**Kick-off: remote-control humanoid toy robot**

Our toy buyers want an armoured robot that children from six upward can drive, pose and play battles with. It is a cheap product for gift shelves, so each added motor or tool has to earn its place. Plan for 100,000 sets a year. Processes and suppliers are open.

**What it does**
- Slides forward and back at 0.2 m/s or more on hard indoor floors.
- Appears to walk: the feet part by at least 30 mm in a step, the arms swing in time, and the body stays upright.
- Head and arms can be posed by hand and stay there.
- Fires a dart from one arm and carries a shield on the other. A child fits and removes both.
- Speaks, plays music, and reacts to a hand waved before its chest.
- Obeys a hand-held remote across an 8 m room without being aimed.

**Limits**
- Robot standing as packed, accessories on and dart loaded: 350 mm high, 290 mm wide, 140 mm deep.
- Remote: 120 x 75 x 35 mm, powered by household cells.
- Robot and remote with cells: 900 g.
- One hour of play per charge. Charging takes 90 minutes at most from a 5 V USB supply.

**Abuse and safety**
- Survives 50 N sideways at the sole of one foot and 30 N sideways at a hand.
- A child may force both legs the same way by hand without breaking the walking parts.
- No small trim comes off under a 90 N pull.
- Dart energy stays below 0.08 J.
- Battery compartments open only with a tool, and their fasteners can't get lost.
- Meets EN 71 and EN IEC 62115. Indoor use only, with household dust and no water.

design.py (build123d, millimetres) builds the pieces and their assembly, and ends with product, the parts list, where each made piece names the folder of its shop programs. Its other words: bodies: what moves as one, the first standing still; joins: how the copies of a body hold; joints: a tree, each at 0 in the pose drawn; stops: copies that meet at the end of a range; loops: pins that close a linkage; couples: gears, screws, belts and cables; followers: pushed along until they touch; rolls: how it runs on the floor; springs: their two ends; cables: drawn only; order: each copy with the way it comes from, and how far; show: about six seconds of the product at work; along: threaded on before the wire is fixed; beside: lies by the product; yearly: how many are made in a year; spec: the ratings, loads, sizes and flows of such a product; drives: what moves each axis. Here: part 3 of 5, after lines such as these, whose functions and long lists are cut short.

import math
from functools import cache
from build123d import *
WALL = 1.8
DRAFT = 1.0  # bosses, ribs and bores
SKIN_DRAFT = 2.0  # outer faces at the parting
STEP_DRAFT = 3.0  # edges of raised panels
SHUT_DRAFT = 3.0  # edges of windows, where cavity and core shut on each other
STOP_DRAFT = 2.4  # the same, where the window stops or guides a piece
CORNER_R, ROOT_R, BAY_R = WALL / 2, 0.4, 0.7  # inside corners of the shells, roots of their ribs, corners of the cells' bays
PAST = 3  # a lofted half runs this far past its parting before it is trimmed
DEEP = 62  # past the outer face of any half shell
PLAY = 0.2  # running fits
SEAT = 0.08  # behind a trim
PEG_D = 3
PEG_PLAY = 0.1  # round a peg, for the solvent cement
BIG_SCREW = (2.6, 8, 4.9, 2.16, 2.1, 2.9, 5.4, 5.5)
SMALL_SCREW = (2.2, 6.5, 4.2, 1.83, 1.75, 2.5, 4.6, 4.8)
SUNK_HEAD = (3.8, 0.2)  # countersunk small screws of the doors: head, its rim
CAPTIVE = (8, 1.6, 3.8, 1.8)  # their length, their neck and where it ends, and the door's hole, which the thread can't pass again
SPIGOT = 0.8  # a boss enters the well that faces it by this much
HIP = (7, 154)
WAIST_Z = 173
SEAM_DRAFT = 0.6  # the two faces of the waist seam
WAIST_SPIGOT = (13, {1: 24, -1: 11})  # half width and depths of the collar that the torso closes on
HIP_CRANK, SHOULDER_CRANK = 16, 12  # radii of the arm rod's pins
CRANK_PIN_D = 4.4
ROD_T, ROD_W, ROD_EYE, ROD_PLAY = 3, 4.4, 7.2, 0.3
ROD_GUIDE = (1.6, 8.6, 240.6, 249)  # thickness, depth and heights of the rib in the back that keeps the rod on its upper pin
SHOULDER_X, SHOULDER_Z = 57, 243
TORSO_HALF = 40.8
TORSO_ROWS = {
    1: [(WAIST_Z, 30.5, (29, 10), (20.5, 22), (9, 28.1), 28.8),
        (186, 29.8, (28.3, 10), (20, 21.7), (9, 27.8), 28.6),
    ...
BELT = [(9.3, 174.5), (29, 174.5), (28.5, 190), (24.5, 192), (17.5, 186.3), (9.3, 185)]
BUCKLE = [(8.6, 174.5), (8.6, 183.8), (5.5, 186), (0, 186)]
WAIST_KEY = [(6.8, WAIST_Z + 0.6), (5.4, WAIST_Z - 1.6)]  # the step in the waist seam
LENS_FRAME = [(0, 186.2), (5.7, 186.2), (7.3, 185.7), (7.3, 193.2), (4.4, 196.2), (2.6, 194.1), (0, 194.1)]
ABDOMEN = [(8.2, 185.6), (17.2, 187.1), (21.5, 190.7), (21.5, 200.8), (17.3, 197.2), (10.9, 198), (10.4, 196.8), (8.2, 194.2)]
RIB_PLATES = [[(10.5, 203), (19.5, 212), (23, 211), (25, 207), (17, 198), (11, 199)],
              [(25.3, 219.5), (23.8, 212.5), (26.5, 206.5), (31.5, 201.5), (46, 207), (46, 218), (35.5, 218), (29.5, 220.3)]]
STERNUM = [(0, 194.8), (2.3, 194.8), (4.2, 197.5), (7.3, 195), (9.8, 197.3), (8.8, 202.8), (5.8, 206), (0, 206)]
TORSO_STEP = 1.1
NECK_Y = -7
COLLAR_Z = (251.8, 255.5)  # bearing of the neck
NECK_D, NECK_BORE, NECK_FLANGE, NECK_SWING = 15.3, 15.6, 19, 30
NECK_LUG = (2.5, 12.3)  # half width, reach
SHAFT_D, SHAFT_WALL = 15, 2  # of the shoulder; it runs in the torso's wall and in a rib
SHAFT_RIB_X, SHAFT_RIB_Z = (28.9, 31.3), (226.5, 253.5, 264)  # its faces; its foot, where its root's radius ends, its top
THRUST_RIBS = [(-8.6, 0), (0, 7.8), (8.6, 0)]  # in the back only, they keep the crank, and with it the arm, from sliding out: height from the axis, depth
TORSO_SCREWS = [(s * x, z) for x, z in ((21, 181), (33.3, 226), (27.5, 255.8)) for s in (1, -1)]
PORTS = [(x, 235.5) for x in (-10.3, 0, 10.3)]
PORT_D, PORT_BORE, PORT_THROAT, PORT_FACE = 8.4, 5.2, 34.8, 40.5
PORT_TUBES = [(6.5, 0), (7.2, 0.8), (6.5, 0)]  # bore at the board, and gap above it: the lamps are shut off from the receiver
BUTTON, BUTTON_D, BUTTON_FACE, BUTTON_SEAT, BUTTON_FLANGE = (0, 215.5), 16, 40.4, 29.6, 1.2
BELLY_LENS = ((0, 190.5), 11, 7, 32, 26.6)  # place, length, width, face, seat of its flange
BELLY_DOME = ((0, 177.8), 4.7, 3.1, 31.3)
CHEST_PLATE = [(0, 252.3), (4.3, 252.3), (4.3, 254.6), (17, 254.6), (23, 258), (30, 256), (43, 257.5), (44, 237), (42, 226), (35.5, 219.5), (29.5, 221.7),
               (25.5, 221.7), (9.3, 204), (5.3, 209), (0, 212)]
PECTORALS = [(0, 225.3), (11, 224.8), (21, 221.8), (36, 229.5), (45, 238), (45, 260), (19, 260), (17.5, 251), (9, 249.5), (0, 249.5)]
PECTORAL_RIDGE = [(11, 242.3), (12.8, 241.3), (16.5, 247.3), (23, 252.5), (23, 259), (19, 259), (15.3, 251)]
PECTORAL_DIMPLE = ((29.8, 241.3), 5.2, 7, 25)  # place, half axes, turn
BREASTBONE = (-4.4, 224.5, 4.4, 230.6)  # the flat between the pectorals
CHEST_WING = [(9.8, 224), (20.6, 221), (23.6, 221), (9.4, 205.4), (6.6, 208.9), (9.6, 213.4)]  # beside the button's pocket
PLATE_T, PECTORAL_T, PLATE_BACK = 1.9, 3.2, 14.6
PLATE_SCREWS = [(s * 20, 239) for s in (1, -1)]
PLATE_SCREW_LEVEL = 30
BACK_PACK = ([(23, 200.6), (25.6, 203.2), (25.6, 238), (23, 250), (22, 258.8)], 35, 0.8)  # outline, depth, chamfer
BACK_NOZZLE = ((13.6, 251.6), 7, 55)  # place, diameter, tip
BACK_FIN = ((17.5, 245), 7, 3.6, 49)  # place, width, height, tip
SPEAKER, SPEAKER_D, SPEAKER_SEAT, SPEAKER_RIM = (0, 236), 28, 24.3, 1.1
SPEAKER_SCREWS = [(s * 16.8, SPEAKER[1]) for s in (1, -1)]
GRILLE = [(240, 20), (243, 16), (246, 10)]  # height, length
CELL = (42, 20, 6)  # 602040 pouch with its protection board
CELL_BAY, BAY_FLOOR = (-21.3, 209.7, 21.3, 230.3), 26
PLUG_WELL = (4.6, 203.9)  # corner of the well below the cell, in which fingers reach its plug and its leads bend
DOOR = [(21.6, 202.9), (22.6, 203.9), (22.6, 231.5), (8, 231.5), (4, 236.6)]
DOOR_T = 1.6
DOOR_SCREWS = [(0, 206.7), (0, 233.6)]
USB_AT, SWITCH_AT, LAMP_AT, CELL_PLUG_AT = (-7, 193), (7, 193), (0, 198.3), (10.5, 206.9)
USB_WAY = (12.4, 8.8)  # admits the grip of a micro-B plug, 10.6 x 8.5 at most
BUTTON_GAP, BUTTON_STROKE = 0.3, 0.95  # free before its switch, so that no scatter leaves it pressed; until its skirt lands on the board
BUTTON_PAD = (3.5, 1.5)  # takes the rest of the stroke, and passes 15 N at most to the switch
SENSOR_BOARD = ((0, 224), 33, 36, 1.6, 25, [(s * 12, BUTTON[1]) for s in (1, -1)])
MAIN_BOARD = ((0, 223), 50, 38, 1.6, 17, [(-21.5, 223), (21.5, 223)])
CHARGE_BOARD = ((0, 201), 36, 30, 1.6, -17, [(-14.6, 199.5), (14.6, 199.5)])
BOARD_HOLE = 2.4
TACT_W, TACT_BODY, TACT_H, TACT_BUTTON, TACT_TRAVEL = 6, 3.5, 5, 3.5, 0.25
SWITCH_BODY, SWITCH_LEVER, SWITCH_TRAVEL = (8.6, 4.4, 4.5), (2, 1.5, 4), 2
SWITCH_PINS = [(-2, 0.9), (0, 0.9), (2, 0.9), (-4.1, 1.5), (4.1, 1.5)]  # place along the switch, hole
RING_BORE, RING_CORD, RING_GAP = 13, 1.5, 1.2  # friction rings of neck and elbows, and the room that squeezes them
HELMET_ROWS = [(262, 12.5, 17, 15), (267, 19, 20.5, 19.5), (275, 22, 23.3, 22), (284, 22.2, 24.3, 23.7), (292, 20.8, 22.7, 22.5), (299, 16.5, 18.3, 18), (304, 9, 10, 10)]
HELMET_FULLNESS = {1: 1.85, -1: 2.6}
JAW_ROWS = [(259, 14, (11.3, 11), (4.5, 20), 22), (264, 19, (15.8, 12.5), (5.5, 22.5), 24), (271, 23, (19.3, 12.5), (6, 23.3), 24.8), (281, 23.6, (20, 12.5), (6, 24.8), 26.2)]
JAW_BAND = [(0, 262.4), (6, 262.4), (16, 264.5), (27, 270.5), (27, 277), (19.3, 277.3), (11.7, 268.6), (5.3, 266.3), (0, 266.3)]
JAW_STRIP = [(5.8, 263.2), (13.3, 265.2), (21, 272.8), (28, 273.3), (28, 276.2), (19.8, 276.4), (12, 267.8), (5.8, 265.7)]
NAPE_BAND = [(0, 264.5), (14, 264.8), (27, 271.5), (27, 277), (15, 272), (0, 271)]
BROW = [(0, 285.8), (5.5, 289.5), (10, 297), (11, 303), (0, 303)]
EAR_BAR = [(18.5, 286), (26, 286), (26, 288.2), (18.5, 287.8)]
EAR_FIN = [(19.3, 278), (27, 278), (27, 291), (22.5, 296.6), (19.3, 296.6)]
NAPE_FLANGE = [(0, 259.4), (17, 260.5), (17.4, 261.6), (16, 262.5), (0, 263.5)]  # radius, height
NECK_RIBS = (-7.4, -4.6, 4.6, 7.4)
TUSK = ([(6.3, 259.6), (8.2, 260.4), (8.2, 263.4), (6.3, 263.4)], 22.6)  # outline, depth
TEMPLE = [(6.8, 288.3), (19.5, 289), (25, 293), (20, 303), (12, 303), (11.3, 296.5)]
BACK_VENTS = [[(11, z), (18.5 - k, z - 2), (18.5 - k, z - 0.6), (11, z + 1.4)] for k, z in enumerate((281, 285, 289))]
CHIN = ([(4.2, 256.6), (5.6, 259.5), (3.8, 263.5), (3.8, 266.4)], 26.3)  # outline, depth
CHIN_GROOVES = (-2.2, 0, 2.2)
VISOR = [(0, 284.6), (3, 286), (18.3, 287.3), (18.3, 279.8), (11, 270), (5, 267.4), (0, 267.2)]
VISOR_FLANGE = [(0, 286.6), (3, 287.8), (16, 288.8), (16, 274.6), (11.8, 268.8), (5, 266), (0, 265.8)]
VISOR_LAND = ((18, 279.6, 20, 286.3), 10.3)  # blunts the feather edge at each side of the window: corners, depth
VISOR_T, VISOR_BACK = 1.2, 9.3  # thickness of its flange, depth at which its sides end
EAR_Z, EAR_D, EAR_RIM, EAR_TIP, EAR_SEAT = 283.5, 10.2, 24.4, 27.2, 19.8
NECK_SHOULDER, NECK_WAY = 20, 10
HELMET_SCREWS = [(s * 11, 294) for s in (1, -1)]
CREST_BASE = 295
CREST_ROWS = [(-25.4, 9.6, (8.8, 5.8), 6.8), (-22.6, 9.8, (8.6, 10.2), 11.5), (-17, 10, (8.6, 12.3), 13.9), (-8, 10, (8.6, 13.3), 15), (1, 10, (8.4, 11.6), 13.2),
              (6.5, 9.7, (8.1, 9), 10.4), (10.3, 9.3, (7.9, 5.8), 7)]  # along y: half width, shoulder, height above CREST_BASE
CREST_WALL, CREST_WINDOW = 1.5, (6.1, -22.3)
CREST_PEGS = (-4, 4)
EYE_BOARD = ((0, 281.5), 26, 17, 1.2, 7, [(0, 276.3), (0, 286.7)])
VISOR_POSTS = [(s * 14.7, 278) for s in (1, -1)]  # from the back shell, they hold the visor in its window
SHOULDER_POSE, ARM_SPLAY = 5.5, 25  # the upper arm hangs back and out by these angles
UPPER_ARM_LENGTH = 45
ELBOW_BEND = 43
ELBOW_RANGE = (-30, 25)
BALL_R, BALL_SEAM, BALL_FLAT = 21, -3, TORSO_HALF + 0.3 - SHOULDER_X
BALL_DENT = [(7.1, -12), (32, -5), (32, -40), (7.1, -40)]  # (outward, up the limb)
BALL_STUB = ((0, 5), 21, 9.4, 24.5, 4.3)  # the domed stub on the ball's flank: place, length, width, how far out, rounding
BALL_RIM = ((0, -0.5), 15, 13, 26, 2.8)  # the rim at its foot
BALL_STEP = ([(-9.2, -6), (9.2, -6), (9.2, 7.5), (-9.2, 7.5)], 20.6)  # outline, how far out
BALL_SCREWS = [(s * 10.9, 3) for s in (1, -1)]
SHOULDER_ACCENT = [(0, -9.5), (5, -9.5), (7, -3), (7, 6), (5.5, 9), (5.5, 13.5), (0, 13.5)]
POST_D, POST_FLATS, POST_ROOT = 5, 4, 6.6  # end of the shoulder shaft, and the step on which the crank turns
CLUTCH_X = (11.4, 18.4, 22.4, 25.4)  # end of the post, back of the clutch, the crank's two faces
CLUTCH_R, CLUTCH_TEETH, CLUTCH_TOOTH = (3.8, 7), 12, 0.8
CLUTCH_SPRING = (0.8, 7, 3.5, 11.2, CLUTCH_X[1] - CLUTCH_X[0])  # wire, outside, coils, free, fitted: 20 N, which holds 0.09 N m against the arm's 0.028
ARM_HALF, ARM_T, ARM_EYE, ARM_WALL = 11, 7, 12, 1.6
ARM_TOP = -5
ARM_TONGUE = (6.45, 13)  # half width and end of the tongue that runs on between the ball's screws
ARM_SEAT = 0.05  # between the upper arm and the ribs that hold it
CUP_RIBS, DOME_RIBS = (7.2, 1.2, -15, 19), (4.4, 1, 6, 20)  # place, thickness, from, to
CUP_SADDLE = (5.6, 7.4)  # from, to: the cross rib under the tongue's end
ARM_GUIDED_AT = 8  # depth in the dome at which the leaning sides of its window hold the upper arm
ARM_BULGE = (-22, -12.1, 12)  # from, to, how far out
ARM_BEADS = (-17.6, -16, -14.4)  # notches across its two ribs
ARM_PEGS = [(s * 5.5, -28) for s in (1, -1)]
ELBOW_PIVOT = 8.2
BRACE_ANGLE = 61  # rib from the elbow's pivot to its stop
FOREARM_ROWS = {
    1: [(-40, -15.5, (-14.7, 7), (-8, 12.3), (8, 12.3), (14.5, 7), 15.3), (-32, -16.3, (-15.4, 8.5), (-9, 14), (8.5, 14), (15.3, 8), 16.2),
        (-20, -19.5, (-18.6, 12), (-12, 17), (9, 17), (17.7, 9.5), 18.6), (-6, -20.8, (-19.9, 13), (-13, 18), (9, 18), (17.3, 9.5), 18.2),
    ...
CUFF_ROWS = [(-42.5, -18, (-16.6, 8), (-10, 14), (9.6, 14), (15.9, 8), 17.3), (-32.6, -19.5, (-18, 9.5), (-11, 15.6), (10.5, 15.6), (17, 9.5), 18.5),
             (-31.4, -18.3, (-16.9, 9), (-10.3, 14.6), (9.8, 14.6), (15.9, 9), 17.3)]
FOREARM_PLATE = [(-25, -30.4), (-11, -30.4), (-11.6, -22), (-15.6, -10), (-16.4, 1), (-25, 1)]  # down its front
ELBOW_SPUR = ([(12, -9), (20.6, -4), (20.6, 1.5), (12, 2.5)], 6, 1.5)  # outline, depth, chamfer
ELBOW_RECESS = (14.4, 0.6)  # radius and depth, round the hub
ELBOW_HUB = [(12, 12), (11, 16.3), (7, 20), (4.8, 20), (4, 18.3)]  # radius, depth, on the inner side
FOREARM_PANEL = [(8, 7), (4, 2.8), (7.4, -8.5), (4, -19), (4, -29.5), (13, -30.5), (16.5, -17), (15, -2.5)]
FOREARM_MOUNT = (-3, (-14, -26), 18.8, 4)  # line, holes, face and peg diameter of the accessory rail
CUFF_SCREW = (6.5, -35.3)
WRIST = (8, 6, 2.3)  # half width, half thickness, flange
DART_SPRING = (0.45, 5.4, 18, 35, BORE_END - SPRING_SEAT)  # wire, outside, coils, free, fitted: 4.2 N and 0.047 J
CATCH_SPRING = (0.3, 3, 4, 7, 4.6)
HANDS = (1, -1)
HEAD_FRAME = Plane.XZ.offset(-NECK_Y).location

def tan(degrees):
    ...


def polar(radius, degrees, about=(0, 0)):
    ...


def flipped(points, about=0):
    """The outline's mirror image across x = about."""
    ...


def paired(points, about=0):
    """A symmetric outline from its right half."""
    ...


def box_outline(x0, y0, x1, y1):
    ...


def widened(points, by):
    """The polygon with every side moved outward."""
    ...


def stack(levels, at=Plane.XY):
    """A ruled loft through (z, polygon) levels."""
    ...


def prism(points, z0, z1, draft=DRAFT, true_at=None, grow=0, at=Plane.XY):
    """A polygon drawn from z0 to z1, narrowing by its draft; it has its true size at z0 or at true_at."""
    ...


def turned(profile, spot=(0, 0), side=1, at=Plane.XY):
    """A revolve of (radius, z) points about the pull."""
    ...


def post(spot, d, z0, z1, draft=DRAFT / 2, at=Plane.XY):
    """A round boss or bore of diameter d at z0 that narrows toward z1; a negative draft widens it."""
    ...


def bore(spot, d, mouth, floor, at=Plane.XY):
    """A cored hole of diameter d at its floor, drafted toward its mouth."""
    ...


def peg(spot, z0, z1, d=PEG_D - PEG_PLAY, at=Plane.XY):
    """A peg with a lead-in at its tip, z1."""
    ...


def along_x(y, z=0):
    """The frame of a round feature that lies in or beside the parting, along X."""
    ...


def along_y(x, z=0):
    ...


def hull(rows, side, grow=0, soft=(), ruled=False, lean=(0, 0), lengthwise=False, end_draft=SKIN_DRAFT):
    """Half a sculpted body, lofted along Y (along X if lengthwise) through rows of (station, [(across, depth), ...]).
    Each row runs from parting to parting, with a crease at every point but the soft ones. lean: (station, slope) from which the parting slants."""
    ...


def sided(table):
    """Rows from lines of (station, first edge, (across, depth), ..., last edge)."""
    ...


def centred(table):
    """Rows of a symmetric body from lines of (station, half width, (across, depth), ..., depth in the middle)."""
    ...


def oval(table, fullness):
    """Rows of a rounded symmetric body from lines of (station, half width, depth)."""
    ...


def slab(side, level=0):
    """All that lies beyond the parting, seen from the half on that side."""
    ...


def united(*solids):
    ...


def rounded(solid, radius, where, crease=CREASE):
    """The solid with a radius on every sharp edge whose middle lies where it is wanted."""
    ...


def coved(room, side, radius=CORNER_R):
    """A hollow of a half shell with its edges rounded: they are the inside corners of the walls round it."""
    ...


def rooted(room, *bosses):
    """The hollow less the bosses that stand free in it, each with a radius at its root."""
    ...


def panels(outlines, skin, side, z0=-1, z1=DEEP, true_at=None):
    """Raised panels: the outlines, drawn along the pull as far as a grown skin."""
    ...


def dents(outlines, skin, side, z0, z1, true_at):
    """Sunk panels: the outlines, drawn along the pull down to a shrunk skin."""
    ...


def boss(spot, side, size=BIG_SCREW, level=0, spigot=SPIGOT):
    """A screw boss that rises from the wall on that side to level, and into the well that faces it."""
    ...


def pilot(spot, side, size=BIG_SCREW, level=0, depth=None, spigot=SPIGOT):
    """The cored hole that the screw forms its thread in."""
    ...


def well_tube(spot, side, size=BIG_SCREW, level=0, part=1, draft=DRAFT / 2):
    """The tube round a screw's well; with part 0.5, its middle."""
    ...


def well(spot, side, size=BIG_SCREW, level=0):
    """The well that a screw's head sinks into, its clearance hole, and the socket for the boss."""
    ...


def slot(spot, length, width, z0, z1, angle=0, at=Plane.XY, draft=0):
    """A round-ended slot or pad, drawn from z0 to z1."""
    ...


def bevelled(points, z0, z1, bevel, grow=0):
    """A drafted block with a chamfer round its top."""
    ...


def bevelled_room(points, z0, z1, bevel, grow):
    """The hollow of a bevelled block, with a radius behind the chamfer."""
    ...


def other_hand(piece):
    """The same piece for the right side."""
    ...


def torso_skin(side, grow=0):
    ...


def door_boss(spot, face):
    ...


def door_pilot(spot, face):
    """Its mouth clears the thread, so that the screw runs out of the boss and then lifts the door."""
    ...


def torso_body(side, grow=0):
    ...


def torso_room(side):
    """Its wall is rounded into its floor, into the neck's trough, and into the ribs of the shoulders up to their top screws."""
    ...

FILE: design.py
def torso_openings(side):
    """Half bearings of the shoulders, and the ways for neck and pelvis."""
    half, depths = WAIST_SPIGOT
    shapes = [post((0, 0), SHAFT_D + PLAY, s * (SHAFT_RIB_X[0] - 1), s * (TORSO_HALF + 2), 0, along_x(SHOULDER_Z)) for s in (1, -1)]
    depth = depths[side] - side * HIP[0] + 0.1
    shapes.append(prism(box_outline(-half - 0.2, WAIST_Z - 2.5, half + 0.2, WAIST_Z + WALL + 0.6), -side, side * depth, STEP_DRAFT, side * depth))
    neck = post((0, 0), NECK_BORE, COLLAR_Z[0] - 0.5, COLLAR_Z[1] + 3, 0, along_y(0, -NECK_Y))
    return [*shapes, neck.fuse(prism(box_outline(-10.1, COLLAR_Z[0] - 1, 10.1, COLLAR_Z[1] + 2), -1, -NECK_Y, STEP_DRAFT, -NECK_Y)) if side > 0 else neck]


def thrust_ribs(hand):
    """With a lead-in that draws the arm home as the back goes on."""
    face, root = hand * (CLUTCH_X[3] + PLAY), hand * (SHAFT_RIB_X[0] + 0.5)
    return [stack([(-z, box_outline(face + hand * lead, SHOULDER_Z + up - half, root, SHOULDER_Z + up + half))
                   for z, lead, half in ((depth, 0.6, 0.71), (depth + 0.8, 0, 0.71), (DEEP, -0.55, 1.25))]) for up, depth in THRUST_RIBS]


def bearing_rib(side, hand, top):
    return prism(box_outline(hand * SHAFT_RIB_X[0], SHAFT_RIB_Z[0], hand * SHAFT_RIB_X[1], top), 0, side * DEEP, -DRAFT / 2, grow=-0.1)


def shaft_rib(side, hand):
    """In the back it carries the thrust ribs."""
    rib = bearing_rib(side, hand, SHAFT_RIB_Z[2])
    if side > 0:
        return rib
    return rounded(united(rib, *thrust_ribs(hand)), ROOT_R, lambda p: abs(abs(p.X) - SHAFT_RIB_X[0]) < 0.5 and abs(p.Y - SHOULDER_Z) < 11 and -DEEP + 1 < p.Z < 0)


def collar_rib(side):
    """In the back it carries the stops of the neck."""
    low, high = COLLAR_Z
    rib = prism(box_outline(-12.5, low, 12.5, high - 0.9), 0, side * DEEP, -DRAFT / 2)
    if side > 0:
        return rib
    lug = NECK_LUG[0] * math.cos(math.radians(NECK_SWING)) + NECK_LUG[1] * math.sin(math.radians(NECK_SWING))
    stops = [prism(box_outline(s * (lug + 0.02), low - 2.4, s * (lug + 1.6), low + 1), 0, -DEEP, -DRAFT / 2) for s in (1, -1)]
    return rounded(united(rib, *stops), ROOT_R, lambda p: abs(p.Y - low) < 0.5 and abs(p.X) < 12 and -DEEP + 1 < p.Z < -1)


def torso_ribs(side):
    return [*(shaft_rib(side, hand) for hand in HANDS), collar_rib(side), *((boss if side > 0 else well_tube)(p, side) for p in TORSO_SCREWS)]


def board_bosses(board, side):
    return [boss(p, side, SMALL_SCREW, board[4], 0) for p in board[5]]


def board_pilots(board, side, depth=6.5):
    return [pilot(p, side, SMALL_SCREW, board[4], depth, 0) for p in board[5]]


def plate_sockets(part=1):
    """Where the chest plate's bosses sink into the chest; with part 0.5, the middle of their wall."""
    return [post(p, SMALL_SCREW[6] + 0.2 + 2.6 * (1 - part), PLATE_SCREW_LEVEL - WALL * (1 - part), 45, -DRAFT) for p in PLATE_SCREWS]


def make_torso_front():
    lens, length, width, _, flange = BELLY_LENS
    dome, wide, high, crown = BELLY_DOME
    room = rooted(torso_room(1), *board_bosses(MAIN_BOARD, 1), *(post(p, 7.4, PLATE_SCREW_LEVEL - WALL, DEEP, -DRAFT) for p in PLATE_SCREWS),
                  *(post(p, d + 1.9, SENSOR_BOARD[4] + gap, DEEP, -DRAFT / 2) for p, (d, gap) in zip(PORTS, PORT_TUBES)))
    inside = [*torso_ribs(1), *board_bosses(SENSOR_BOARD, 1), post(BUTTON, BUTTON_D + 3.4, BUTTON_SEAT, DEEP, -DRAFT), slot(lens, length + 4, width + 4, flange, 35)]
    with BuildPart() as shell:
        add(torso_body(1))
        add(panels([o for plate in (BELT, *RIB_PLATES) for o in (plate, flipped(plate))] + [paired(STERNUM), paired(BUCKLE)], torso_skin(1, TORSO_STEP), 1, true_at=24))
        add(panels([paired(LENS_FRAME), ABDOMEN, flipped(ABDOMEN)], torso_skin(1, TORSO_STEP - 0.4), 1, 18, 34, 27))
        add(prism(paired(WAIST_KEY), 15, TORSO_ROWS[1][0][-1] - 0.3, SEAM_DRAFT, 28))
        with BuildPart():  # the dome on the buckle
            for z, size in ((crown - 3, 1.1), (crown - 1.3, 0.9), (crown, 0.35)):
                with BuildSketch(Plane.XY.offset(z)), Locations(dome):
                    Ellipse(wide * size, high * size)
            loft()
        add(united(room, slab(1)).cut(*inside), mode=Mode.SUBTRACT)
        add(torso_openings(1), mode=Mode.SUBTRACT)
        add([*(turned([(0, 20), (d / 2, 20), (d / 2 - 0.15, PORT_THROAT - 1.2), (PORT_BORE / 2, PORT_THROAT), (PORT_BORE / 2 + 0.1, 45), (0, 45)], p) for p, (d, _) in zip(PORTS, PORT_TUBES)),
             post(BUTTON, BUTTON_D + 2 * PLAY, 20, 45, 0), slot(lens, length, width, 20, 40), *plate_sockets(), *(post(p, SMALL_SCREW[5], 20, 40, 0) for p in PLATE_SCREWS),
             *(pilot(p, 1, depth=depth) for p, depth in zip(TORSO_SCREWS, (18, 18, 20, 20, 13, 13))),
             *board_pilots(SENSOR_BOARD, 1, 5.5), *board_pilots(MAIN_BOARD, 1, 11)], mode=Mode.SUBTRACT)
    return shell.part


def make_torso_back():
    (nozzle, d, tip), (fin, fin_width, fin_height, fin_tip) = BACK_NOZZLE, BACK_FIN
    clamp = SPEAKER_RIM - SPEAKER_SEAT
    r, guide, (thick, depth, low, high) = SPEAKER_D / 2, CLUTCH_X[2] - ROD_T - 2 * ROD_PLAY - 0.3, ROD_GUIDE
    ring = turned([(r - 1.7, 40), (r - 1.4, SPEAKER_SEAT), (r + 0.1, SPEAKER_SEAT), (r + 0.15, -clamp), (r + 1.3, -clamp), (r + 1.6, 40)], SPEAKER, -1)
    ring = ring.intersect(prism(box_outline(-20, 215, 20, SPEAKER[1] + 10), -20, -42, -DRAFT)).solid()  # open under the collar
    webs = [*(prism(box_outline(s * (CELL_BAY[2] - 1), CELL_BAY[1] - 1.3, s * 27, CELL_BAY[3] + 1.3), 1.3 - BAY_FLOOR, -40, -DRAFT) for s in (1, -1)),
            prism(box_outline(-1.9, 201.6, 1.9, CELL_BAY[1]), -BAY_FLOOR - 0.7, -40, -DRAFT)]
    ledge = 0.8 * WALL + DOOR_T - BACK_PACK[1]  # behind the door's rebate

    def round_the_bay(p):
        """Where its webs meet the pack's sides, and the floor of the pocket below it."""
        at_side = 0 < abs(p.X) - (BACK_PACK[0][1][0] - WALL - 0.8) < 0.4 and abs(p.Y - sum(CELL_BAY[1::2]) / 2) < CELL[1] / 2 + 2 and ledge + 2 < p.Z < 1.4 - BAY_FLOOR
        return at_side or (abs(p.Z - ledge) < 0.05 and p.Y < CELL_BAY[1] and p.X < -1)

    room = rounded(torso_room(-1).cut(*webs), ROOT_R, round_the_bay)
    guides = [prism(box_outline(s * (guide - thick), low, s * guide, high), -depth, -40, -DRAFT / 2) for s in (1, -1)]
    inside = [*torso_ribs(-1), *board_bosses(CHARGE_BOARD, -1), ring, *guides, *(boss(p, -1, SMALL_SCREW, clamp, 0) for p in SPEAKER_SCREWS),
              *(door_boss(p, BACK_PACK[1]) for p in DOOR_SCREWS)]
    with BuildPart() as shell:
        add(torso_body(-1))
        add([turned([(0, 33.6), (d / 2, 33.6), (d / 2 - 0.3, tip - 1), (d / 2 - 1, tip), (0, tip)], (s * nozzle[0], nozzle[1]), -1) for s in (1, -1)])
        for s in (1, -1):
            blade = slot((s * fin[0], fin[1]), fin_width, fin_height, -33.6, -fin_tip, draft=DRAFT)
            add(blade.fillet(1, blade.faces().sort_by(Axis.Z)[0].edges()))
        add(united(room, slab(-1)).cut(*inside), mode=Mode.SUBTRACT)
        add(prism(box_outline(-10, COLLAR_Z[0] + 0.05, 10, COLLAR_Z[1] - 0.05), -0.5, -NECK_Y - 0.05, DRAFT / 2))  # completes the neck's bearing
        add(torso_openings(-1), mode=Mode.SUBTRACT)
        add([*(well(p, -1) for p in TORSO_SCREWS), *board_pilots(CHARGE_BOARD, -1, 5.6),
             *(pilot(p, -1, SMALL_SCREW, clamp, 9.5, 0) for p in SPEAKER_SCREWS), *(bore((s * nozzle[0], nozzle[1]), 3.2, -60, -BACK_PACK[1] - 0.5) for s in (1, -1)),
             *(door_pilot(p, BACK_PACK[1]) for p in DOOR_SCREWS),
             *(slot((0, z), length, 1.7, -32.5, -40) for z, length in GRILLE),
             slot(USB_AT, *USB_WAY, -20, -30), prism(box_outline(SWITCH_AT[0] - 2.5, SWITCH_AT[1] - 1.25, SWITCH_AT[0] + 2.5, SWITCH_AT[1] + 1.25), -20, -30, 0),
             post(LAMP_AT, 2, -20, -30, 0),
             prism(box_outline(PLUG_WELL[0] + 0.1, PLUG_WELL[1] + 0.1, CELL_BAY[2] - 4, CELL_BAY[1] + 4), -23, -BAY_FLOOR - 1, 0)], mode=Mode.SUBTRACT)
    return shell.part


def make_chest_plate():
    (spot, wide, high, turn), groove = PECTORAL_DIMPLE, PORT_FACE - 2
    with BuildPart() as dimples:
        with BuildSketch(Plane.XY.offset(24)):
            for s in (1, -1):
                with Locations((s * spot[0], spot[1])):
                    Ellipse(wide, high, rotation=s * turn)
        extrude(amount=20)
        add(torso_skin(1, PLATE_T - 0.2), mode=Mode.SUBTRACT)
    with BuildPart() as plate:
        add(torso_skin(1, PLATE_T))
        add(panels([paired(PECTORALS)], torso_skin(1, PECTORAL_T), 1, 10, 48, 35))
        add(panels([PECTORAL_RIDGE, flipped(PECTORAL_RIDGE)], torso_skin(1, PECTORAL_T + 0.8), 1, 10, 44, 35))
        add(panels([CHEST_WING, flipped(CHEST_WING)], torso_skin(1, PLATE_T + 0.9), 1, 22, 42, 34))
        add(prism(paired(CHEST_PLATE), PLATE_BACK, 50, DRAFT, 30), mode=Mode.INTERSECT)
        add([dimples.part, *dents([box_outline(*BREASTBONE)], torso_skin(1, PECTORAL_T - 0.5), 1, 34, 44, 39), *(post(p, PORT_D + 0.8, groove, 50, -STEP_DRAFT) for p in PORTS),
             post(BUTTON, BUTTON_D + 1, 25, 50, 0)], mode=Mode.SUBTRACT)
        add([turned([(0, groove - 0.2), (PORT_D / 2 - 0.3, groove - 0.2), (PORT_D / 2 - 0.4, PORT_FACE - 0.4), (PORT_D / 2 - 0.8, PORT_FACE), (0, PORT_FACE)], p) for p in PORTS])
        add([post(p, PORT_BORE + 0.1, 30, 50, -DRAFT / 2) for p in PORTS], mode=Mode.SUBTRACT)
        add(torso_skin(1, SEAT), mode=Mode.SUBTRACT)
        add([post(p, SMALL_SCREW[6], PLATE_SCREW_LEVEL, 36, -DRAFT / 2) for p in PLATE_SCREWS])
        add([pilot(p, 1, SMALL_SCREW, PLATE_SCREW_LEVEL, 5.4, 0) for p in PLATE_SCREWS], mode=Mode.SUBTRACT)
    return plate.part


def button_stem():
    """Depth at which the button's stem carries its pad."""
    return SENSOR_BOARD[4] + TACT_H + BUTTON_GAP + BUTTON_PAD[1]


def make_chest_button():
    """Its skirt stops it on the board, beside the board's screws."""
    r, tip = BUTTON_D / 2, BUTTON_PAD[0] / 2
    top, stem, skirt = (depth - BUTTON_SEAT for depth in (BUTTON_FACE, button_stem(), SENSOR_BOARD[4] + BUTTON_STROKE))
    with BuildPart() as button:
        add(turned([(r + 1.2, -BUTTON_FLANGE), (r + 1.2, 0), (r, 0), (r - 0.15, top - 1.4), (r - 1.3, top - 0.1), (5.2, top), (5, top - 0.4), (4.4, top - 0.4), (4.2, top), (0, top),
                    (0, stem), (tip, stem), (tip + 0.1, top - 1.8), (r - 2.2, top - 1.8), (r - 1.7, top - 2.4), (r - 1.4, skirt), (r - 0.1, skirt), (r, -BUTTON_FLANGE)]))
    return button.part


def make_button_pad():
    with BuildPart() as pad:
        Cylinder(BUTTON_PAD[0] / 2, BUTTON_PAD[1], align=(Align.CENTER, Align.CENTER, Align.MAX))
    return pad.part


def make_belly_lens():
    _, length, width, face, flange = BELLY_LENS
    top = face - flange
    with BuildPart() as lens:
        add(slot((0, 0), length - PEG_PLAY, width - PEG_PLAY, 0, top, draft=DRAFT))
        fillet(lens.faces().sort_by(Axis.Z)[-1].edges(), 1.5)
        add(turned([(1, face), (1, top), (1.15, top - 0.3), (1.65, top - 0.3), (1.8, top), (1.8, face)]), mode=Mode.SUBTRACT)
        add(slot((0, 0), length + 2.6, width + 2.6, -1.2, 0))
        add(slot((0, 0), length - 3, width - 3, -2, top - 1.6, draft=SKIN_DRAFT), mode=Mode.SUBTRACT)
    return lens.part


def door(outline, screws, middle):
    """A battery door, flush in its recess; Z points outward. Its screws are driven through their tight holes once, and stay in it by their necks."""
    r, head, rim = CAPTIVE[3] / 2, SUNK_HEAD[0], DOOR_T - SUNK_HEAD[1]
    with BuildPart() as cover:
        add(prism(paired(outline), DOOR_T, 0, DRAFT, grow=-0.12))
        add([turned([(0, -1), (r, -1), (r, rim + r - head / 2), (head / 2 + 0.1, rim + 0.1), (head / 2 + 0.1, 3), (0, 3)], p) for p in screws], mode=Mode.SUBTRACT)
        add([slot((x, middle), 10, 1.4, DOOR_T - 0.4, DOOR_T + 1, 90) for x in (-3, 0, 3)], mode=Mode.SUBTRACT)  # thumb grip
    return cover.part


def make_battery_door():
    return door(DOOR, DOOR_SCREWS, (CELL_BAY[1] + CELL_BAY[3]) / 2)


def bare_board(board, extra=()):
    """A rectangular board about its own middle, underside at z = 0."""
    (x0, z0), width, height, thick, _, screws = board
    with BuildPart() as blank:
        with BuildSketch():
            RectangleRounded(width, height, 1.5)
            for (x, z), d in (*((p, BOARD_HOLE) for p in screws), *extra):
                with Locations((x - x0, z - z0)):
                    Circle(d / 2, mode=Mode.SUBTRACT)
        extrude(amount=thick)
    return blank.part


def make_main_board():
    return bare_board(MAIN_BOARD)


def make_sensor_board():
    return bare_board(SENSOR_BOARD)


def switch_holes():
    """Its board faces backward, so x is reversed."""
    return [((dx - SWITCH_AT[0], SWITCH_AT[1]), d) for dx, d in SWITCH_PINS]


def make_charge_board():
    return bare_board(CHARGE_BOARD, switch_holes())


# ---------------------------------------------------------------- bought units

def make_speaker():
    r = SPEAKER_D / 2
    with BuildPart() as speaker:
        add(turned([(0, -5), (6.3, -5), (6.75, -4.5), (6.75, -3.1), (11.4, -3.1), (11.7, -SPEAKER_RIM), (r, -SPEAKER_RIM), (r, 0), (r - 2, 0), (r - 2, -0.4), (4.9, -1.8), (2.5, -0.9), (0, -0.6)]))
        add(prism(box_outline(-2.6, -10.7, 2.6, -7), -3, -3.7, 0))  # terminals
    return speaker.part


def make_lithium_cell():
    length, width, thick = CELL
    with BuildPart() as cell:
        with Locations((-2.25, 0, thick / 2)):
            Box(length - 4.5, width, thick)
        fillet(cell.edges() - cell.faces().sort_by(Axis.X)[-1].edges(), 0.3 * thick)
        with Locations((length / 2 - 2.25, 0, thick / 2)):
            Box(4.5, width - 1.5, 3.6)  # protection board under tape
    return cell.part


def make_cell_pad():
    with BuildPart() as pad:
        Box(26, 16, BACK_PACK[1] - DOOR_T - BAY_FLOOR - CELL[2], align=(Align.CENTER, Align.CENTER, Align.MIN))
    return pad.part


def make_tact_switch():
    with BuildPart() as body:
        Box(TACT_W, TACT_W, TACT_BODY, align=(Align.CENTER, Align.CENTER, Align.MIN))
        with Locations((0, 0, 0.15)), GridLocations(7.4, 4.5, 2, 2):
            Box(1.6, 0.7, 0.3)  # terminals
        add(post((0, 0), TACT_BUTTON + 0.2, TACT_BODY - 0.8 - TACT_TRAVEL, TACT_H, 0), mode=Mode.SUBTRACT)
    return body.part


def make_tact_plunger():
    with BuildPart() as plunger:
        add(peg((0, 0), TACT_BODY - 0.8, TACT_H, TACT_BUTTON))
    return plunger.part


def make_power_switch():
    with BuildPart() as body:
        Box(*SWITCH_BODY, align=(Align.CENTER, Align.CENTER, Align.MIN))
        with Locations((0, 0, SWITCH_BODY[2])):
            Box(SWITCH_LEVER[0] + SWITCH_TRAVEL + 0.1, SWITCH_LEVER[1] + 0.2, 2, mode=Mode.SUBTRACT)
        for x, hole in SWITCH_PINS:
            with Locations((x, 0, -1.2)):
                Box(0.35, hole - 0.25, 3.6)
    return body.part


def make_switch_lever():
    with BuildPart() as lever:
        with Locations((-SWITCH_TRAVEL / 2, 0, SWITCH_BODY[2] - 0.95)):
            Box(*SWITCH_LEVER[:2], SWITCH_LEVER[2] + 0.95, align=(Align.CENTER, Align.CENTER, Align.MIN))
    return lever.part


def make_friction_ring():
    with BuildPart() as ring:
        Torus((RING_BORE + RING_CORD) / 2, RING_CORD / 2)
    return ring.part


def make_neck_grommet():
    """It grips the leads of the eyes where they turn with the head."""
    with BuildPart() as grommet:
        Cylinder(NECK_WAY / 2, 4)
        Cylinder(1.3, 5, mode=Mode.SUBTRACT)
    return grommet.part


def coil(spring):
    """A coil spring as a tube of its fitted length."""
    wire, outer, _, _, fitted = spring
    with BuildPart() as tube:
        add(turned([(outer / 2 - wire, 0), (outer / 2, 0), (outer / 2, fitted), (outer / 2 - wire, fitted)]))
    return tube.part


def make_clutch_spring():
    return coil(CLUTCH_SPRING)


def make_dart_spring():
    return coil(DART_SPRING)


def make_catch_spring():
    return coil(CATCH_SPRING)


# ---------------------------------------------------------------- head

@cache
def helmet_skin(side, grow=0):
    rows = [(z, half, front if side > 0 else back) for z, half, front, back in HELMET_ROWS]
    return hull(oval(rows, HELMET_FULLNESS[side]), side, grow, soft=(1, 2, 3, 5, 6, 7) if side > 0 else range(1, 8))


def neck_solid():
    """The stub that turns in the torso: flange, journal with a groove for the friction ring, and shoulder."""
    (low, high), r, root = COLLAR_Z, NECK_D / 2, NECK_BORE / 2 - RING_GAP
    groove = (low + high) / 2
    return turned([(0, low - 2.3), (NECK_FLANGE / 2, low - 1.7), (NECK_FLANGE / 2, low - PLAY - 0.05), (r, low - PLAY + 0.05), (r, groove - 1), (root, groove - 0.95), (root, groove + 0.95),
                   (r, groove + 1), (r, high + 0.1), (NECK_SHOULDER / 2, high + 0.25), (NECK_SHOULDER / 2, 265), (0, 265)], at=along_y(0))


def neck_room():
    low = COLLAR_Z[0] - 4
    return turned([(0, low), (NECK_WAY / 2, low), (NECK_WAY / 2, COLLAR_Z[1] + 1.8), (8.2, COLLAR_Z[1] + 2.1), (8.2, 267), (0, 267)], at=along_y(0))


def chin(grow=0):
    return bevelled(paired(CHIN[0]), 5, CHIN[1], 1.2, grow)


def helmet_openings(side):
    """Seats of the ear lenses and of the crest's pegs; in front, the visor's window."""
    ear = [(0, 17), (EAR_D / 2 + 1.3, 17), (EAR_D / 2 + 1.3, EAR_SEAT), (EAR_D / 2 + 0.05, EAR_SEAT + 0.05), (EAR_D / 2 + 0.05, EAR_RIM + 0.3), (0, EAR_RIM + 1.3)]
    seats = [*(turned(ear, side=s, at=along_x(EAR_Z)) for s in (1, -1)), *(post((0, 0), PEG_D, 300, 306, 0, along_y(x)) for x in CREST_PEGS)]
    return [*seats, prism(paired(VISOR), 3, 27, STOP_DRAFT, 18)] if side > 0 else seats


def helmet_half(side):
    inside = [(boss if side > 0 else well_tube)(p, side, SMALL_SCREW) for p in HELMET_SCREWS]
    rooms = [helmet_skin(side, -WALL), neck_room(), slab(side), *([chin(-1.6)] if side > 0 else [])]
    with BuildPart() as shell:
        add(helmet_skin(side))
        if side > 0:
            add(panels([paired(JAW_BAND)], hull(centred(JAW_ROWS), 1), 1, true_at=18))
            add(panels([JAW_STRIP, flipped(JAW_STRIP)], hull(centred(JAW_ROWS), 1, 0.9), 1, true_at=18))
            add(panels([paired(BROW), TEMPLE, flipped(TEMPLE)], helmet_skin(1, 0.7), 1, true_at=18))
            land = box_outline(*VISOR_LAND[0])
            add([prism(o, VISOR_LAND[1], 14, -STEP_DRAFT) for o in (land, flipped(land))], mode=Mode.SUBTRACT)
            add(panels([EAR_BAR, flipped(EAR_BAR)], helmet_skin(1, 1.5), 1, 4, 13, 10))
            add([chin(), *(prism(o, 4, TUSK[1], DRAFT, TUSK[1]) for o in (TUSK[0], flipped(TUSK[0])))])
            add([prism(box_outline(x - 0.45, 255, x + 0.45, 260.5), CHIN[1] + 1, CHIN[1] - 0.5) for x in CHIN_GROOVES], mode=Mode.SUBTRACT)
        else:
            add(panels([paired(NAPE_BAND)], helmet_skin(-1, 2.2), -1, true_at=10))
            add(panels([EAR_FIN, flipped(EAR_FIN)], helmet_skin(-1, 1.9), -1, true_at=8))
            add(turned(NAPE_FLANGE, at=along_y(0)))
            add(panels([o for vent in BACK_VENTS for o in (vent, flipped(vent))], helmet_skin(-1, 0.7), -1, 10, 26, 20))
            add(prism(box_outline(-NECK_LUG[0], COLLAR_Z[0] - 1.65, NECK_LUG[0], COLLAR_Z[0] - PLAY - 0.05), -6, -NECK_LUG[1], DRAFT / 2, -NECK_LUG[1]))
        add(neck_solid())
        add(panels([box_outline(x - 0.7, COLLAR_Z[1] + 0.6, x + 0.7, 263) for x in NECK_RIBS], post((0, 0), NECK_SHOULDER + 1.4, 250, 266, 0, along_y(0)), side, 3, 12, 8))
        add([turned([(0, 18.5), (8.8, 18.5), (8.3, 22.4), (6.4, 22.8), (6.2, EAR_RIM - 0.2), (0, EAR_RIM + 0.8)], side=s, at=along_x(EAR_Z)) for s in (1, -1)])
        add(united(*rooms).cut(*inside), mode=Mode.SUBTRACT)
        add(helmet_openings(side), mode=Mode.SUBTRACT)
        if side > 0:
            add([pilot(p, 1, SMALL_SCREW, depth=14) for p in HELMET_SCREWS], mode=Mode.SUBTRACT)
        else:
            add([post(p, SMALL_SCREW[6] - 0.2, EYE_BOARD[4], -depth, -DRAFT / 2) for p, depth in zip(EYE_BOARD[5], (21.3, 22.5))])
            add([post(p, 2.6, 20, -17.9, -DRAFT / 2).intersect(united(helmet_skin(1, -WALL - VISOR_T - 0.05), slab(1))).solid() for p in VISOR_POSTS])
            add([prism(box_outline(s * (EAR_SEAT - 2.7), EAR_Z - 2, s * (EAR_SEAT - 1.35), EAR_Z + 2), 0, -16.5, -DRAFT / 2) for s in (1, -1)])  # behind the ear lenses
            add([*(well(p, -1, SMALL_SCREW) for p in HELMET_SCREWS), *board_pilots(EYE_BOARD, -1, 16)], mode=Mode.SUBTRACT)
    return shell.part


def make_helmet_front():
    return helmet_half(1)


def make_helmet_back():
    return helmet_half(-1)


def make_visor():
    with BuildPart() as visor:
        add(prism(paired(VISOR), VISOR_BACK, 32, STOP_DRAFT, 18, -0.06).intersect(helmet_skin(1, -0.15)).solids())
        add(prism(paired(VISOR_FLANGE), VISOR_BACK, 32, DRAFT, 18).intersect(helmet_skin(1, -WALL - SEAT)).solids())
        add(helmet_skin(1, -WALL - VISOR_T), mode=Mode.SUBTRACT)
    return visor.part


def make_ear_lens():
    r, top = EAR_D / 2, EAR_TIP - EAR_SEAT
    with BuildPart() as lens:
        add(turned([(0, -1.25), (r + 1.15, -1.25), (r + 1.15, -0.05), (r, -0.05), (r - 0.1, top), (0, top)]))
        fillet(lens.faces().sort_by(Axis.Z)[-1].edges(), 2)
        add(turned([(0, -2), (r - 1.4, -2), (r - 1.55, top - 2.2), (r - 2.2, top - 1.5), (0, top - 1.5)]), mode=Mode.SUBTRACT)
    return lens.part


@cache
def crest_skin(grow=0):
    return hull(centred(CREST_ROWS), 1, grow, soft=(2,), end_draft=8).translate((0, 0, CREST_BASE))


def helmet_top(grow):
    """Both halves of the helmet, in the crest's frame."""
    return [HEAD_FRAME * helmet_skin(side, grow) for side in (1, -1)]


def crest_window():
    half, back = CREST_WINDOW
    return prism(box_outline(-half, -28, half, back), CREST_BASE, 309, SHUT_DRAFT, 303)


def make_crest():
    with BuildPart() as crest:
        add(crest_skin())
        add([crest_skin(-CREST_WALL), slab(1, CREST_BASE + 1.5)], mode=Mode.SUBTRACT)
        add(crest_window(), mode=Mode.SUBTRACT)
        for skin in helmet_top(0.7 + SEAT):
            add(skin, mode=Mode.SUBTRACT)
        add([peg((x, NECK_Y), 309, 301.5) for x in CREST_PEGS])
    return crest.part

def make_forehead_lens():
    half, back = CREST_WINDOW
    with BuildPart() as lens:
        add(prism(box_outline(0.12 - half, -25, half - 0.12, back - 0.1), 298, 312, SHUT_DRAFT, 303).intersect(crest_skin(-0.25)).solids())
        add(prism(paired([(half - 0.6, back - 0.7), (half + 0.7, back + 0.6), (half + 0.7, back + 3)]), 298, 312, DRAFT, 303).intersect(crest_skin(-CREST_WALL - SEAT)).solids())
        add(helmet_top(0.7 + SEAT)[0], mode=Mode.SUBTRACT)
    return lens.part


def make_eye_board():
    return bare_board(EYE_BOARD)


# ---------------------------------------------------------------- arms

def ball_skin(side, grow=0):
    r = BALL_R + grow
    with BuildPart() as skin:
        with BuildSketch(Plane.XZ):
            with BuildLine():
                if side > 0:
                    Polyline((0, r), (0, BALL_SEAM - PAST), (r + 0.22, BALL_SEAM - PAST), polar(r, 2))
                    ThreePointArc(polar(r, 2), polar(r, 45), (0, r))
                else:
                    r, flat = r + 0.33, BALL_FLAT - grow
                    edge = (math.sqrt(r * r - flat * flat), flat)
                    Polyline(edge, (0, flat), (0, -1), polar(r, -math.degrees(math.asin(1 / r))))
                    ThreePointArc(polar(r, -math.degrees(math.asin(1 / r))), polar(r, -25), edge)
            make_face()
        revolve(axis=Axis.Z)
    return skin.part.solid().rotate(Axis.Z, -90)


def across_arm(points, half, grow=0):
    """An outline of (outward, up the limb), drawn across the arm, in the shoulder's frame."""
    return Rot(X=-ARM_SPLAY) * prism([(v, w) for w, v in points], -half, half, 0, grow=grow, at=Plane.YZ)


def dome_stub(shape, grow=0):
    spot, length, width, out, rounding = shape
    stub = slot(spot, length + 2 * grow + 0.5, width + 2 * grow + 0.5, 9, out + grow, 90, draft=DRAFT)
    return stub.fillet(rounding + grow, stub.faces().sort_by(Axis.Z)[-1].edges())


@cache
def dome_body(grow=0):
    stubs = [dome_stub(shape, grow) for shape in (BALL_STUB, BALL_RIM)]
    return united(ball_skin(1, grow), *stubs, bevelled(BALL_STEP[0], 9, BALL_STEP[1], 0.8, grow)).cut(across_arm(BALL_DENT, 30, -grow))


def arm_opening():
    """Where the upper arm enters the ball."""
    sides = prism(box_outline(-ARM_HALF - 0.1, -40, ARM_HALF + 0.1, 10), -25, 25, SHUT_DRAFT, ARM_GUIDED_AT)
    return across_arm([(-20, -9), (ARM_T + 0.15, -9), (ARM_T + 0.15, -26), (-20, -26)], ARM_HALF + 3).intersect(sides).solid()


def ball_ribs(ribs, z0, z1, draft):
    """A pair of ribs along the limb."""
    place, thick, low, high = ribs
    return [prism(box_outline(x - thick / 2, low, x + thick / 2, high), z0, z1, draft) for x in (-place, place)]


def arm_seat(side, top=BALL_R):
    """What the ribs on that side leave free for the upper arm, as far up as top."""
    face = side * (ARM_T + ARM_SEAT)
    return across_arm([(face, top), (-side * 30, top), (-side * 30, -40), (face, -40)], 20)


def accent_seat():
    return post((0, 0), PEG_D, 15, BALL_R + 2, 0, along_y(0, BALL_SEAM))


def make_shoulder_dome():
    """The edge of its window and two ribs on the tongue hold the upper arm against the cup."""
    ribs = [rib.cut(arm_seat(1)) for rib in ball_ribs(DOME_RIBS, 0, BALL_R, -DRAFT / 2)]
    with BuildPart() as dome:
        add(dome_body())
        grooves = [box_outline(-4, 11.4, 4, 12.2), *(box_outline(x - 0.4, 7.6, x + 0.4, 10.8) for x in (-2.4, 0, 2.4))]
        add(dents(grooves, dome_stub(BALL_STUB, -0.5), 1, 21, 27, 24), mode=Mode.SUBTRACT)
        add(united(dome_body(-WALL), slab(1, BALL_SEAM)).cut(*ribs, *(boss(p, 1, SMALL_SCREW, BALL_SEAM) for p in BALL_SCREWS)), mode=Mode.SUBTRACT)
        add([arm_opening(), accent_seat(), *(pilot(p, 1, SMALL_SCREW, BALL_SEAM, 16) for p in BALL_SCREWS)], mode=Mode.SUBTRACT)
    return dome.part


def shaft_room():
    """The hollow of the shoulder shaft."""
    return post((0, 0), SHAFT_D - 2 * SHAFT_WALL, -10, CLUTCH_X[3] - SHOULDER_X + 2.4, DRAFT)


def make_shoulder_cup():
    """With the shaft that runs in the torso, and two ribs that brace its root, carry the upper arm and flank its tongue, whose end lies on a saddle."""
    end, _, face, back = (x - SHOULDER_X for x in CLUTCH_X)
    (place, thick, low, _), level, arm = CUP_RIBS, BALL_SEAM - ARM_SEAT, arm_seat(-1, ARM_TOP + ARM_SEAT)
    ribs = [rib.cut(arm) for rib in ball_ribs(CUP_RIBS, level, -20, -DRAFT / 2)]
    horns = [rib.cut(arm) for rib in ball_ribs((place, thick, low, low / 2), level, 0, DRAFT / 2)]  # the ribs follow the arm past the seam
    saddle = prism(box_outline(-place, CUP_SADDLE[0], place, CUP_SADDLE[1]), -9, -20, -DRAFT / 2).cut(arm_seat(-1))
    with BuildPart() as cup:
        add(ball_skin(-1))
        add(turned([(0, -10), (SHAFT_D / 2 + 0.03, -10), (SHAFT_D / 2 + 0.03, BALL_FLAT), (SHAFT_D / 2 - 0.11, back), (POST_ROOT / 2, back), (POST_ROOT / 2 - 0.03, face + 0.5),
                    (POST_D / 2 + 0.05, face - 0.3), (POST_D / 2 - 0.05, end), (0, end)]))
        add([prism(box_outline(s * POST_FLATS / 2, -4, s * 4, 4), face - 0.4, end - 1, -DRAFT / 2) for s in (1, -1)], mode=Mode.SUBTRACT)
        add(united(ball_skin(-1, -WALL), shaft_room(), slab(-1, BALL_SEAM)).cut(*ribs, saddle, *(well_tube(p, -1, SMALL_SCREW, BALL_SEAM).intersect(slab(-1, BALL_FLAT + 1)).solid() for p in BALL_SCREWS)), mode=Mode.SUBTRACT)
        add(horns)
        add([accent_seat(), *(well(p, -1, SMALL_SCREW, BALL_SEAM) for p in BALL_SCREWS), pilot((0, 0), 1, SMALL_SCREW, end, 8, 0), bore((0, 0), 2.4, back + 3, face + 0.5)], mode=Mode.SUBTRACT)
    return cup.part


def make_shoulder_accent():
    with BuildPart() as accent:
        Sphere(BALL_R + 1.5, rotation=(90, 0, 0))
        add(prism(paired(SHOULDER_ACCENT), 12, 25, STEP_DRAFT, 19), mode=Mode.INTERSECT)
        Sphere(BALL_R + 0.04, rotation=(90, 0, 0), mode=Mode.SUBTRACT)  # it lies on the dome
        add(Solid.make_sphere(BALL_R + 0.36, Plane.XZ).intersect(prism(box_outline(-10, -12, 10, 1), 12, 25)).solid(), mode=Mode.SUBTRACT)  # and on the slightly larger cup
        add(peg((0, BALL_SEAM), BALL_R + 0.6, BALL_R - 3.5))
    return accent.part


def face_teeth(z, way, phase):
    """A ring of V-shaped teeth standing on the face at z."""
    pitch, (inner, outer) = 360 / CLUTCH_TEETH, CLUTCH_R

    def rib(r, a):
        return Wire.make_polygon([(*polar(r, a - 0.49 * pitch), z - way * 0.01), (*polar(r, a + 0.49 * pitch), z - way * 0.01), (*polar(r * math.cos(math.radians(0.49 * pitch)), a), z + way * (CLUTCH_TOOTH - 0.03))])

    return [Solid.make_loft([rib(inner, phase + k * pitch), rib(outer, phase + k * pitch)], ruled=True) for k in range(CLUTCH_TEETH)]


def make_shoulder_crank():
    """Z points outward from its toothed face. Wider than the shaft, it keeps the arm in the torso."""
    plate = CLUTCH_X[3] - CLUTCH_X[2]
    with BuildPart() as crank:
        add([post((0, 0), SHAFT_D + 3.6, 0, plate), post((SHOULDER_CRANK, 0), 6.4, 0, plate), prism([(0, -5), (SHOULDER_CRANK, -2.6), (SHOULDER_CRANK, 2.6), (0, 5)], 0, plate, 0),
             peg((SHOULDER_CRANK, 0), 0, -ROD_T - ROD_PLAY, CRANK_PIN_D)])
        add(face_teeth(0, -1, 0))
        add([post((0, 0), POST_ROOT + PLAY, -2, 9, 0), bore((SHOULDER_CRANK, 0), 1.8, plate + 1, -2)], mode=Mode.SUBTRACT)
    return crank.part


def make_clutch_disc():
    """Slides on the flats of the post; its spring holds its teeth in the crank's."""
    face = CLUTCH_X[2] - CLUTCH_X[1] - CLUTCH_TOOTH
    with BuildPart() as disc:
        add(post((0, 0), 2 * CLUTCH_R[1] + 0.6, face, 0, DRAFT))
        add(face_teeth(face, 1, 180 / CLUTCH_TEETH))
        add(post((0, 0), POST_D + 0.25, -1, 5, 0).intersect(prism(box_outline(-POST_FLATS / 2 - 0.05, -4, POST_FLATS / 2 + 0.05, 4), -2, 6, 0)).solid(), mode=Mode.SUBTRACT)
    return disc.part


@cache
def upper_arm_body(side, grow=0):
    top, elbow, (neck, tip) = side * (ARM_T + grow), (0, -UPPER_ARM_LENGTH), ARM_TONGUE
    outline = paired([(ARM_HALF, -UPPER_ARM_LENGTH), (ARM_HALF, ARM_TOP), (neck, ARM_TOP), (neck, tip)])
    parts = [bevelled(outline, 0, side * ARM_T, 1, grow), post(elbow, 2 * (ARM_EYE + grow), 0, top, SKIN_DRAFT)]
    if side > 0:
        low, high, out = ARM_BULGE
        parts.append(stack([(z, widened(box_outline(-a, v, a, high - z * tan(DRAFT)), grow)) for z, a, v in ((2, ARM_HALF - 0.6, low), (out - 2.5, ARM_HALF - 0.9, low + 0.3), (out + grow, ARM_HALF - 3.3, low + 2.5))]))
    return united(*parts)


def upper_arm_half(side):
    elbow, groove = (0, -UPPER_ARM_LENGTH), ARM_T + PLAY - RING_GAP
    inside = [post(elbow, ELBOW_PIVOT + 3, 0, side * 9, -DRAFT), *(post(p, 5.4, 0, side * 9, -DRAFT) for p in ARM_PEGS)]
    with BuildPart() as half:
        add(upper_arm_body(side))
        if side > 0:
            inside.append(post(elbow, 2 * ARM_EYE, groove - 1.2, 9, 0))
            add(prism(box_outline(2 - ARM_HALF, -9.2, ARM_HALF - 2, ARM_TOP - 1.6), ARM_T - 1, ARM_T + 2.2))  # ledge that hooks behind the dome's wall
            add([bevelled(box_outline(x - 1, ARM_BULGE[0] + 2.7, x + 1, ARM_BULGE[1] - 0.5), ARM_BULGE[2] - 0.5, ARM_BULGE[2] + 1, 0.5) for x in (-2.5, 2.5)])
            add([prism(box_outline(-4, y - 0.25, 4, y + 0.25), ARM_BULGE[2] + 1.5, ARM_BULGE[2] + 0.4, 5, ARM_BULGE[2] + 0.4) for y in ARM_BEADS], mode=Mode.SUBTRACT)
        add(upper_arm_body(side, -ARM_WALL).cut(*inside), mode=Mode.SUBTRACT)
        add(bore(elbow, ELBOW_PIVOT + 0.3, 0, side * 9), mode=Mode.SUBTRACT)
        if side > 0:
            add([turned([(RING_BORE / 2 - 0.1, groove), (RING_BORE / 2 + 2, groove), (RING_BORE / 2 + 2.05, 9), (RING_BORE / 2 - 0.15, 9)], elbow),
                 *(post(p, PEG_D, 0, 4.5, 0) for p in ARM_PEGS)], mode=Mode.SUBTRACT)
        else:
            add([peg(p, 0, 3) for p in ARM_PEGS])
    return half.part


def make_outer_upper_arm():
    return upper_arm_half(1)


def make_inner_upper_arm():
    return upper_arm_half(-1)


@cache
def forearm_skin(side, grow=0):
    return hull(sided(FOREARM_ROWS[side]), side, grow)


def forearm_parts(side, grow=0):
    line, holes, face, _ = FOREARM_MOUNT
    if side > 0:
        extra = prism(box_outline(line - 5, holes[1] - 4.5, line + 5, holes[0] + 4.5), 8, face + grow, STEP_DRAFT, face, grow)
    else:
        extra = turned([(0, 10), *((r + grow, depth + 0.6 * grow) for r, depth in ELBOW_HUB[:2]), (ELBOW_HUB[2][0] + 0.4 * grow, ELBOW_HUB[2][1] + 1.4 * grow), (0, ELBOW_HUB[2][1] + 1.4 * grow)], side=-1)
    skin, (radius, sunk) = forearm_skin(side, grow), ELBOW_RECESS
    if side < 0 and not grow:
        skin = skin.cut(post((0, 0), 2 * radius, -12.8, -22, -STEP_DRAFT).cut(forearm_skin(-1, -sunk)))
    cuff = hull(sided(CUFF_ROWS[:2] if grow else CUFF_ROWS), side, grow, soft=(1, 2, 3, 4), ruled=True, end_draft=DRAFT)
    return [skin, cuff, extra]


def forearm_body(side, grow=0):
    return united(*forearm_parts(side, grow), bevelled(ELBOW_SPUR[0], -side * (PAST - 1), side * ELBOW_SPUR[1], ELBOW_SPUR[2], grow))


def forearm_room(side):
    spur = bevelled_room(ELBOW_SPUR[0], -side * (PAST - 1), side * ELBOW_SPUR[1], ELBOW_SPUR[2], -WALL)
    return united(*(coved(room, side) for room in forearm_parts(side, -WALL)), spur)


def elbow_stops():
    """Directions of the upper arm, seen from the forearm, at the ends of its range."""
    return [90 + ELBOW_BEND - a for a in ELBOW_RANGE]


def forearm_openings(side):
    """The slot in which the upper arm swings, and the wrist."""
    bent, straight = elbow_stops()
    front, back = polar(ARM_HALF + 0.05, bent + 90), polar(ARM_HALF + 0.05, straight - 90)
    fan = [(0, 0), back, polar(18, straight, back), polar(27, (bent + straight) / 2), polar(22, bent, front), front]
    return [united(prism(fan, -side, side * (ARM_T + PLAY), STOP_DRAFT, 0), post((0, 0), 2 * ARM_EYE + 0.8, -side, side * (ARM_T + PLAY), STOP_DRAFT)),
            prism(box_outline(-WRIST[0], -45, WRIST[0], -39.5), -side, side * (WRIST[1] + 0.05), STOP_DRAFT, side * WRIST[1])]


def forearm_half(side):
    far, (line, holes, face, d) = side * DEEP, FOREARM_MOUNT
    stops = [[polar(r, angle, polar(ARM_HALF + t, angle + turn)) for r, t in ((6.2, -0.1), (25, -0.1), (25, thick), (6.2, thick))]
             for angle, turn, thick in zip(elbow_stops(), (90, -90), (1.5, 6))]
    inside = [*(prism(stop, 0, far, -DRAFT / 2) for stop in stops), (boss if side > 0 else well_tube)(CUFF_SCREW, side, SMALL_SCREW)]
    brace = [polar(r, BRACE_ANGLE, polar(t, BRACE_ANGLE + 90)) for r, t in ((RING_BORE / 2 + 1, -0.7), (20, -0.7), (20, 0.7), (RING_BORE / 2 + 1, 0.7))]
    inside.append(prism(brace, side * (ARM_T + 2 * PLAY), far, -DRAFT / 2))
    if side > 0:
        inside += [post((line, y), d + 2.6, face - 5, far, -DRAFT) for y in holes]
    thrust = turned([(RING_BORE / 2 - 0.2, ARM_T + PLAY), (RING_BORE / 2 + 1.7, ARM_T + PLAY), (RING_BORE / 2 + 1.9, 22), (RING_BORE / 2 - 0.4, 22)], side=side)
    with BuildPart() as half:
        add(forearm_body(side))
        add(panels([FOREARM_PLATE], forearm_skin(side, 0.9), side, -1, 22, 12))
        if side > 0:
            add(panels([FOREARM_PANEL], forearm_skin(1, 0.8), 1, 8, 24, 15))
        add(united(forearm_room(side), slab(side)).cut(*inside, thrust), mode=Mode.SUBTRACT)
        add(forearm_openings(side), mode=Mode.SUBTRACT)
        if side > 0:
            add([post((0, 0), ELBOW_PIVOT - 0.2, 0, 17, -DRAFT / 2), post((0, 0), BIG_SCREW[6], -SPIGOT, 1, 0)])
            add([pilot((0, 0), 1, depth=15), pilot(CUFF_SCREW, 1, SMALL_SCREW, depth=12)], mode=Mode.SUBTRACT)
            socket = [(0, face + 1), (d / 2 + 0.9, face + 1), (d / 2 - 0.02, face - 0.3), (d / 2 - 0.02, face - 3), (d / 2 - 0.1, face - 5.1), (0, face - 5.1)]
            add([turned(socket, (line, y)) for y in holes], mode=Mode.SUBTRACT)
        else:
            add(post((0, 0), ELBOW_PIVOT - 0.2, 0, -18, -DRAFT / 2))
            add(turned([(RING_BORE / 2, ARM_T), (RING_BORE / 2 + 1.5, ARM_T), (RING_BORE / 2 + 1.5, ARM_T + 1), (RING_BORE / 2, ARM_T + 1)], side=-1))  # the ring presses the arm onto this face
            add([well((0, 0), -1), well(CUFF_SCREW, -1, SMALL_SCREW), turned([(0, 22), (ELBOW_HUB[3][0], 22), *ELBOW_HUB[3:], (0, ELBOW_HUB[4][1])], side=-1)], mode=Mode.SUBTRACT)
    return half.part


@cache
def make_left_outer_forearm():
    return forearm_half(1)


@cache
def make_left_inner_forearm():
    return forearm_half(-1)


def make_right_outer_forearm():
    return other_hand(make_left_outer_forearm())


def make_right_inner_forearm():
    return other_hand(make_left_inner_forearm())
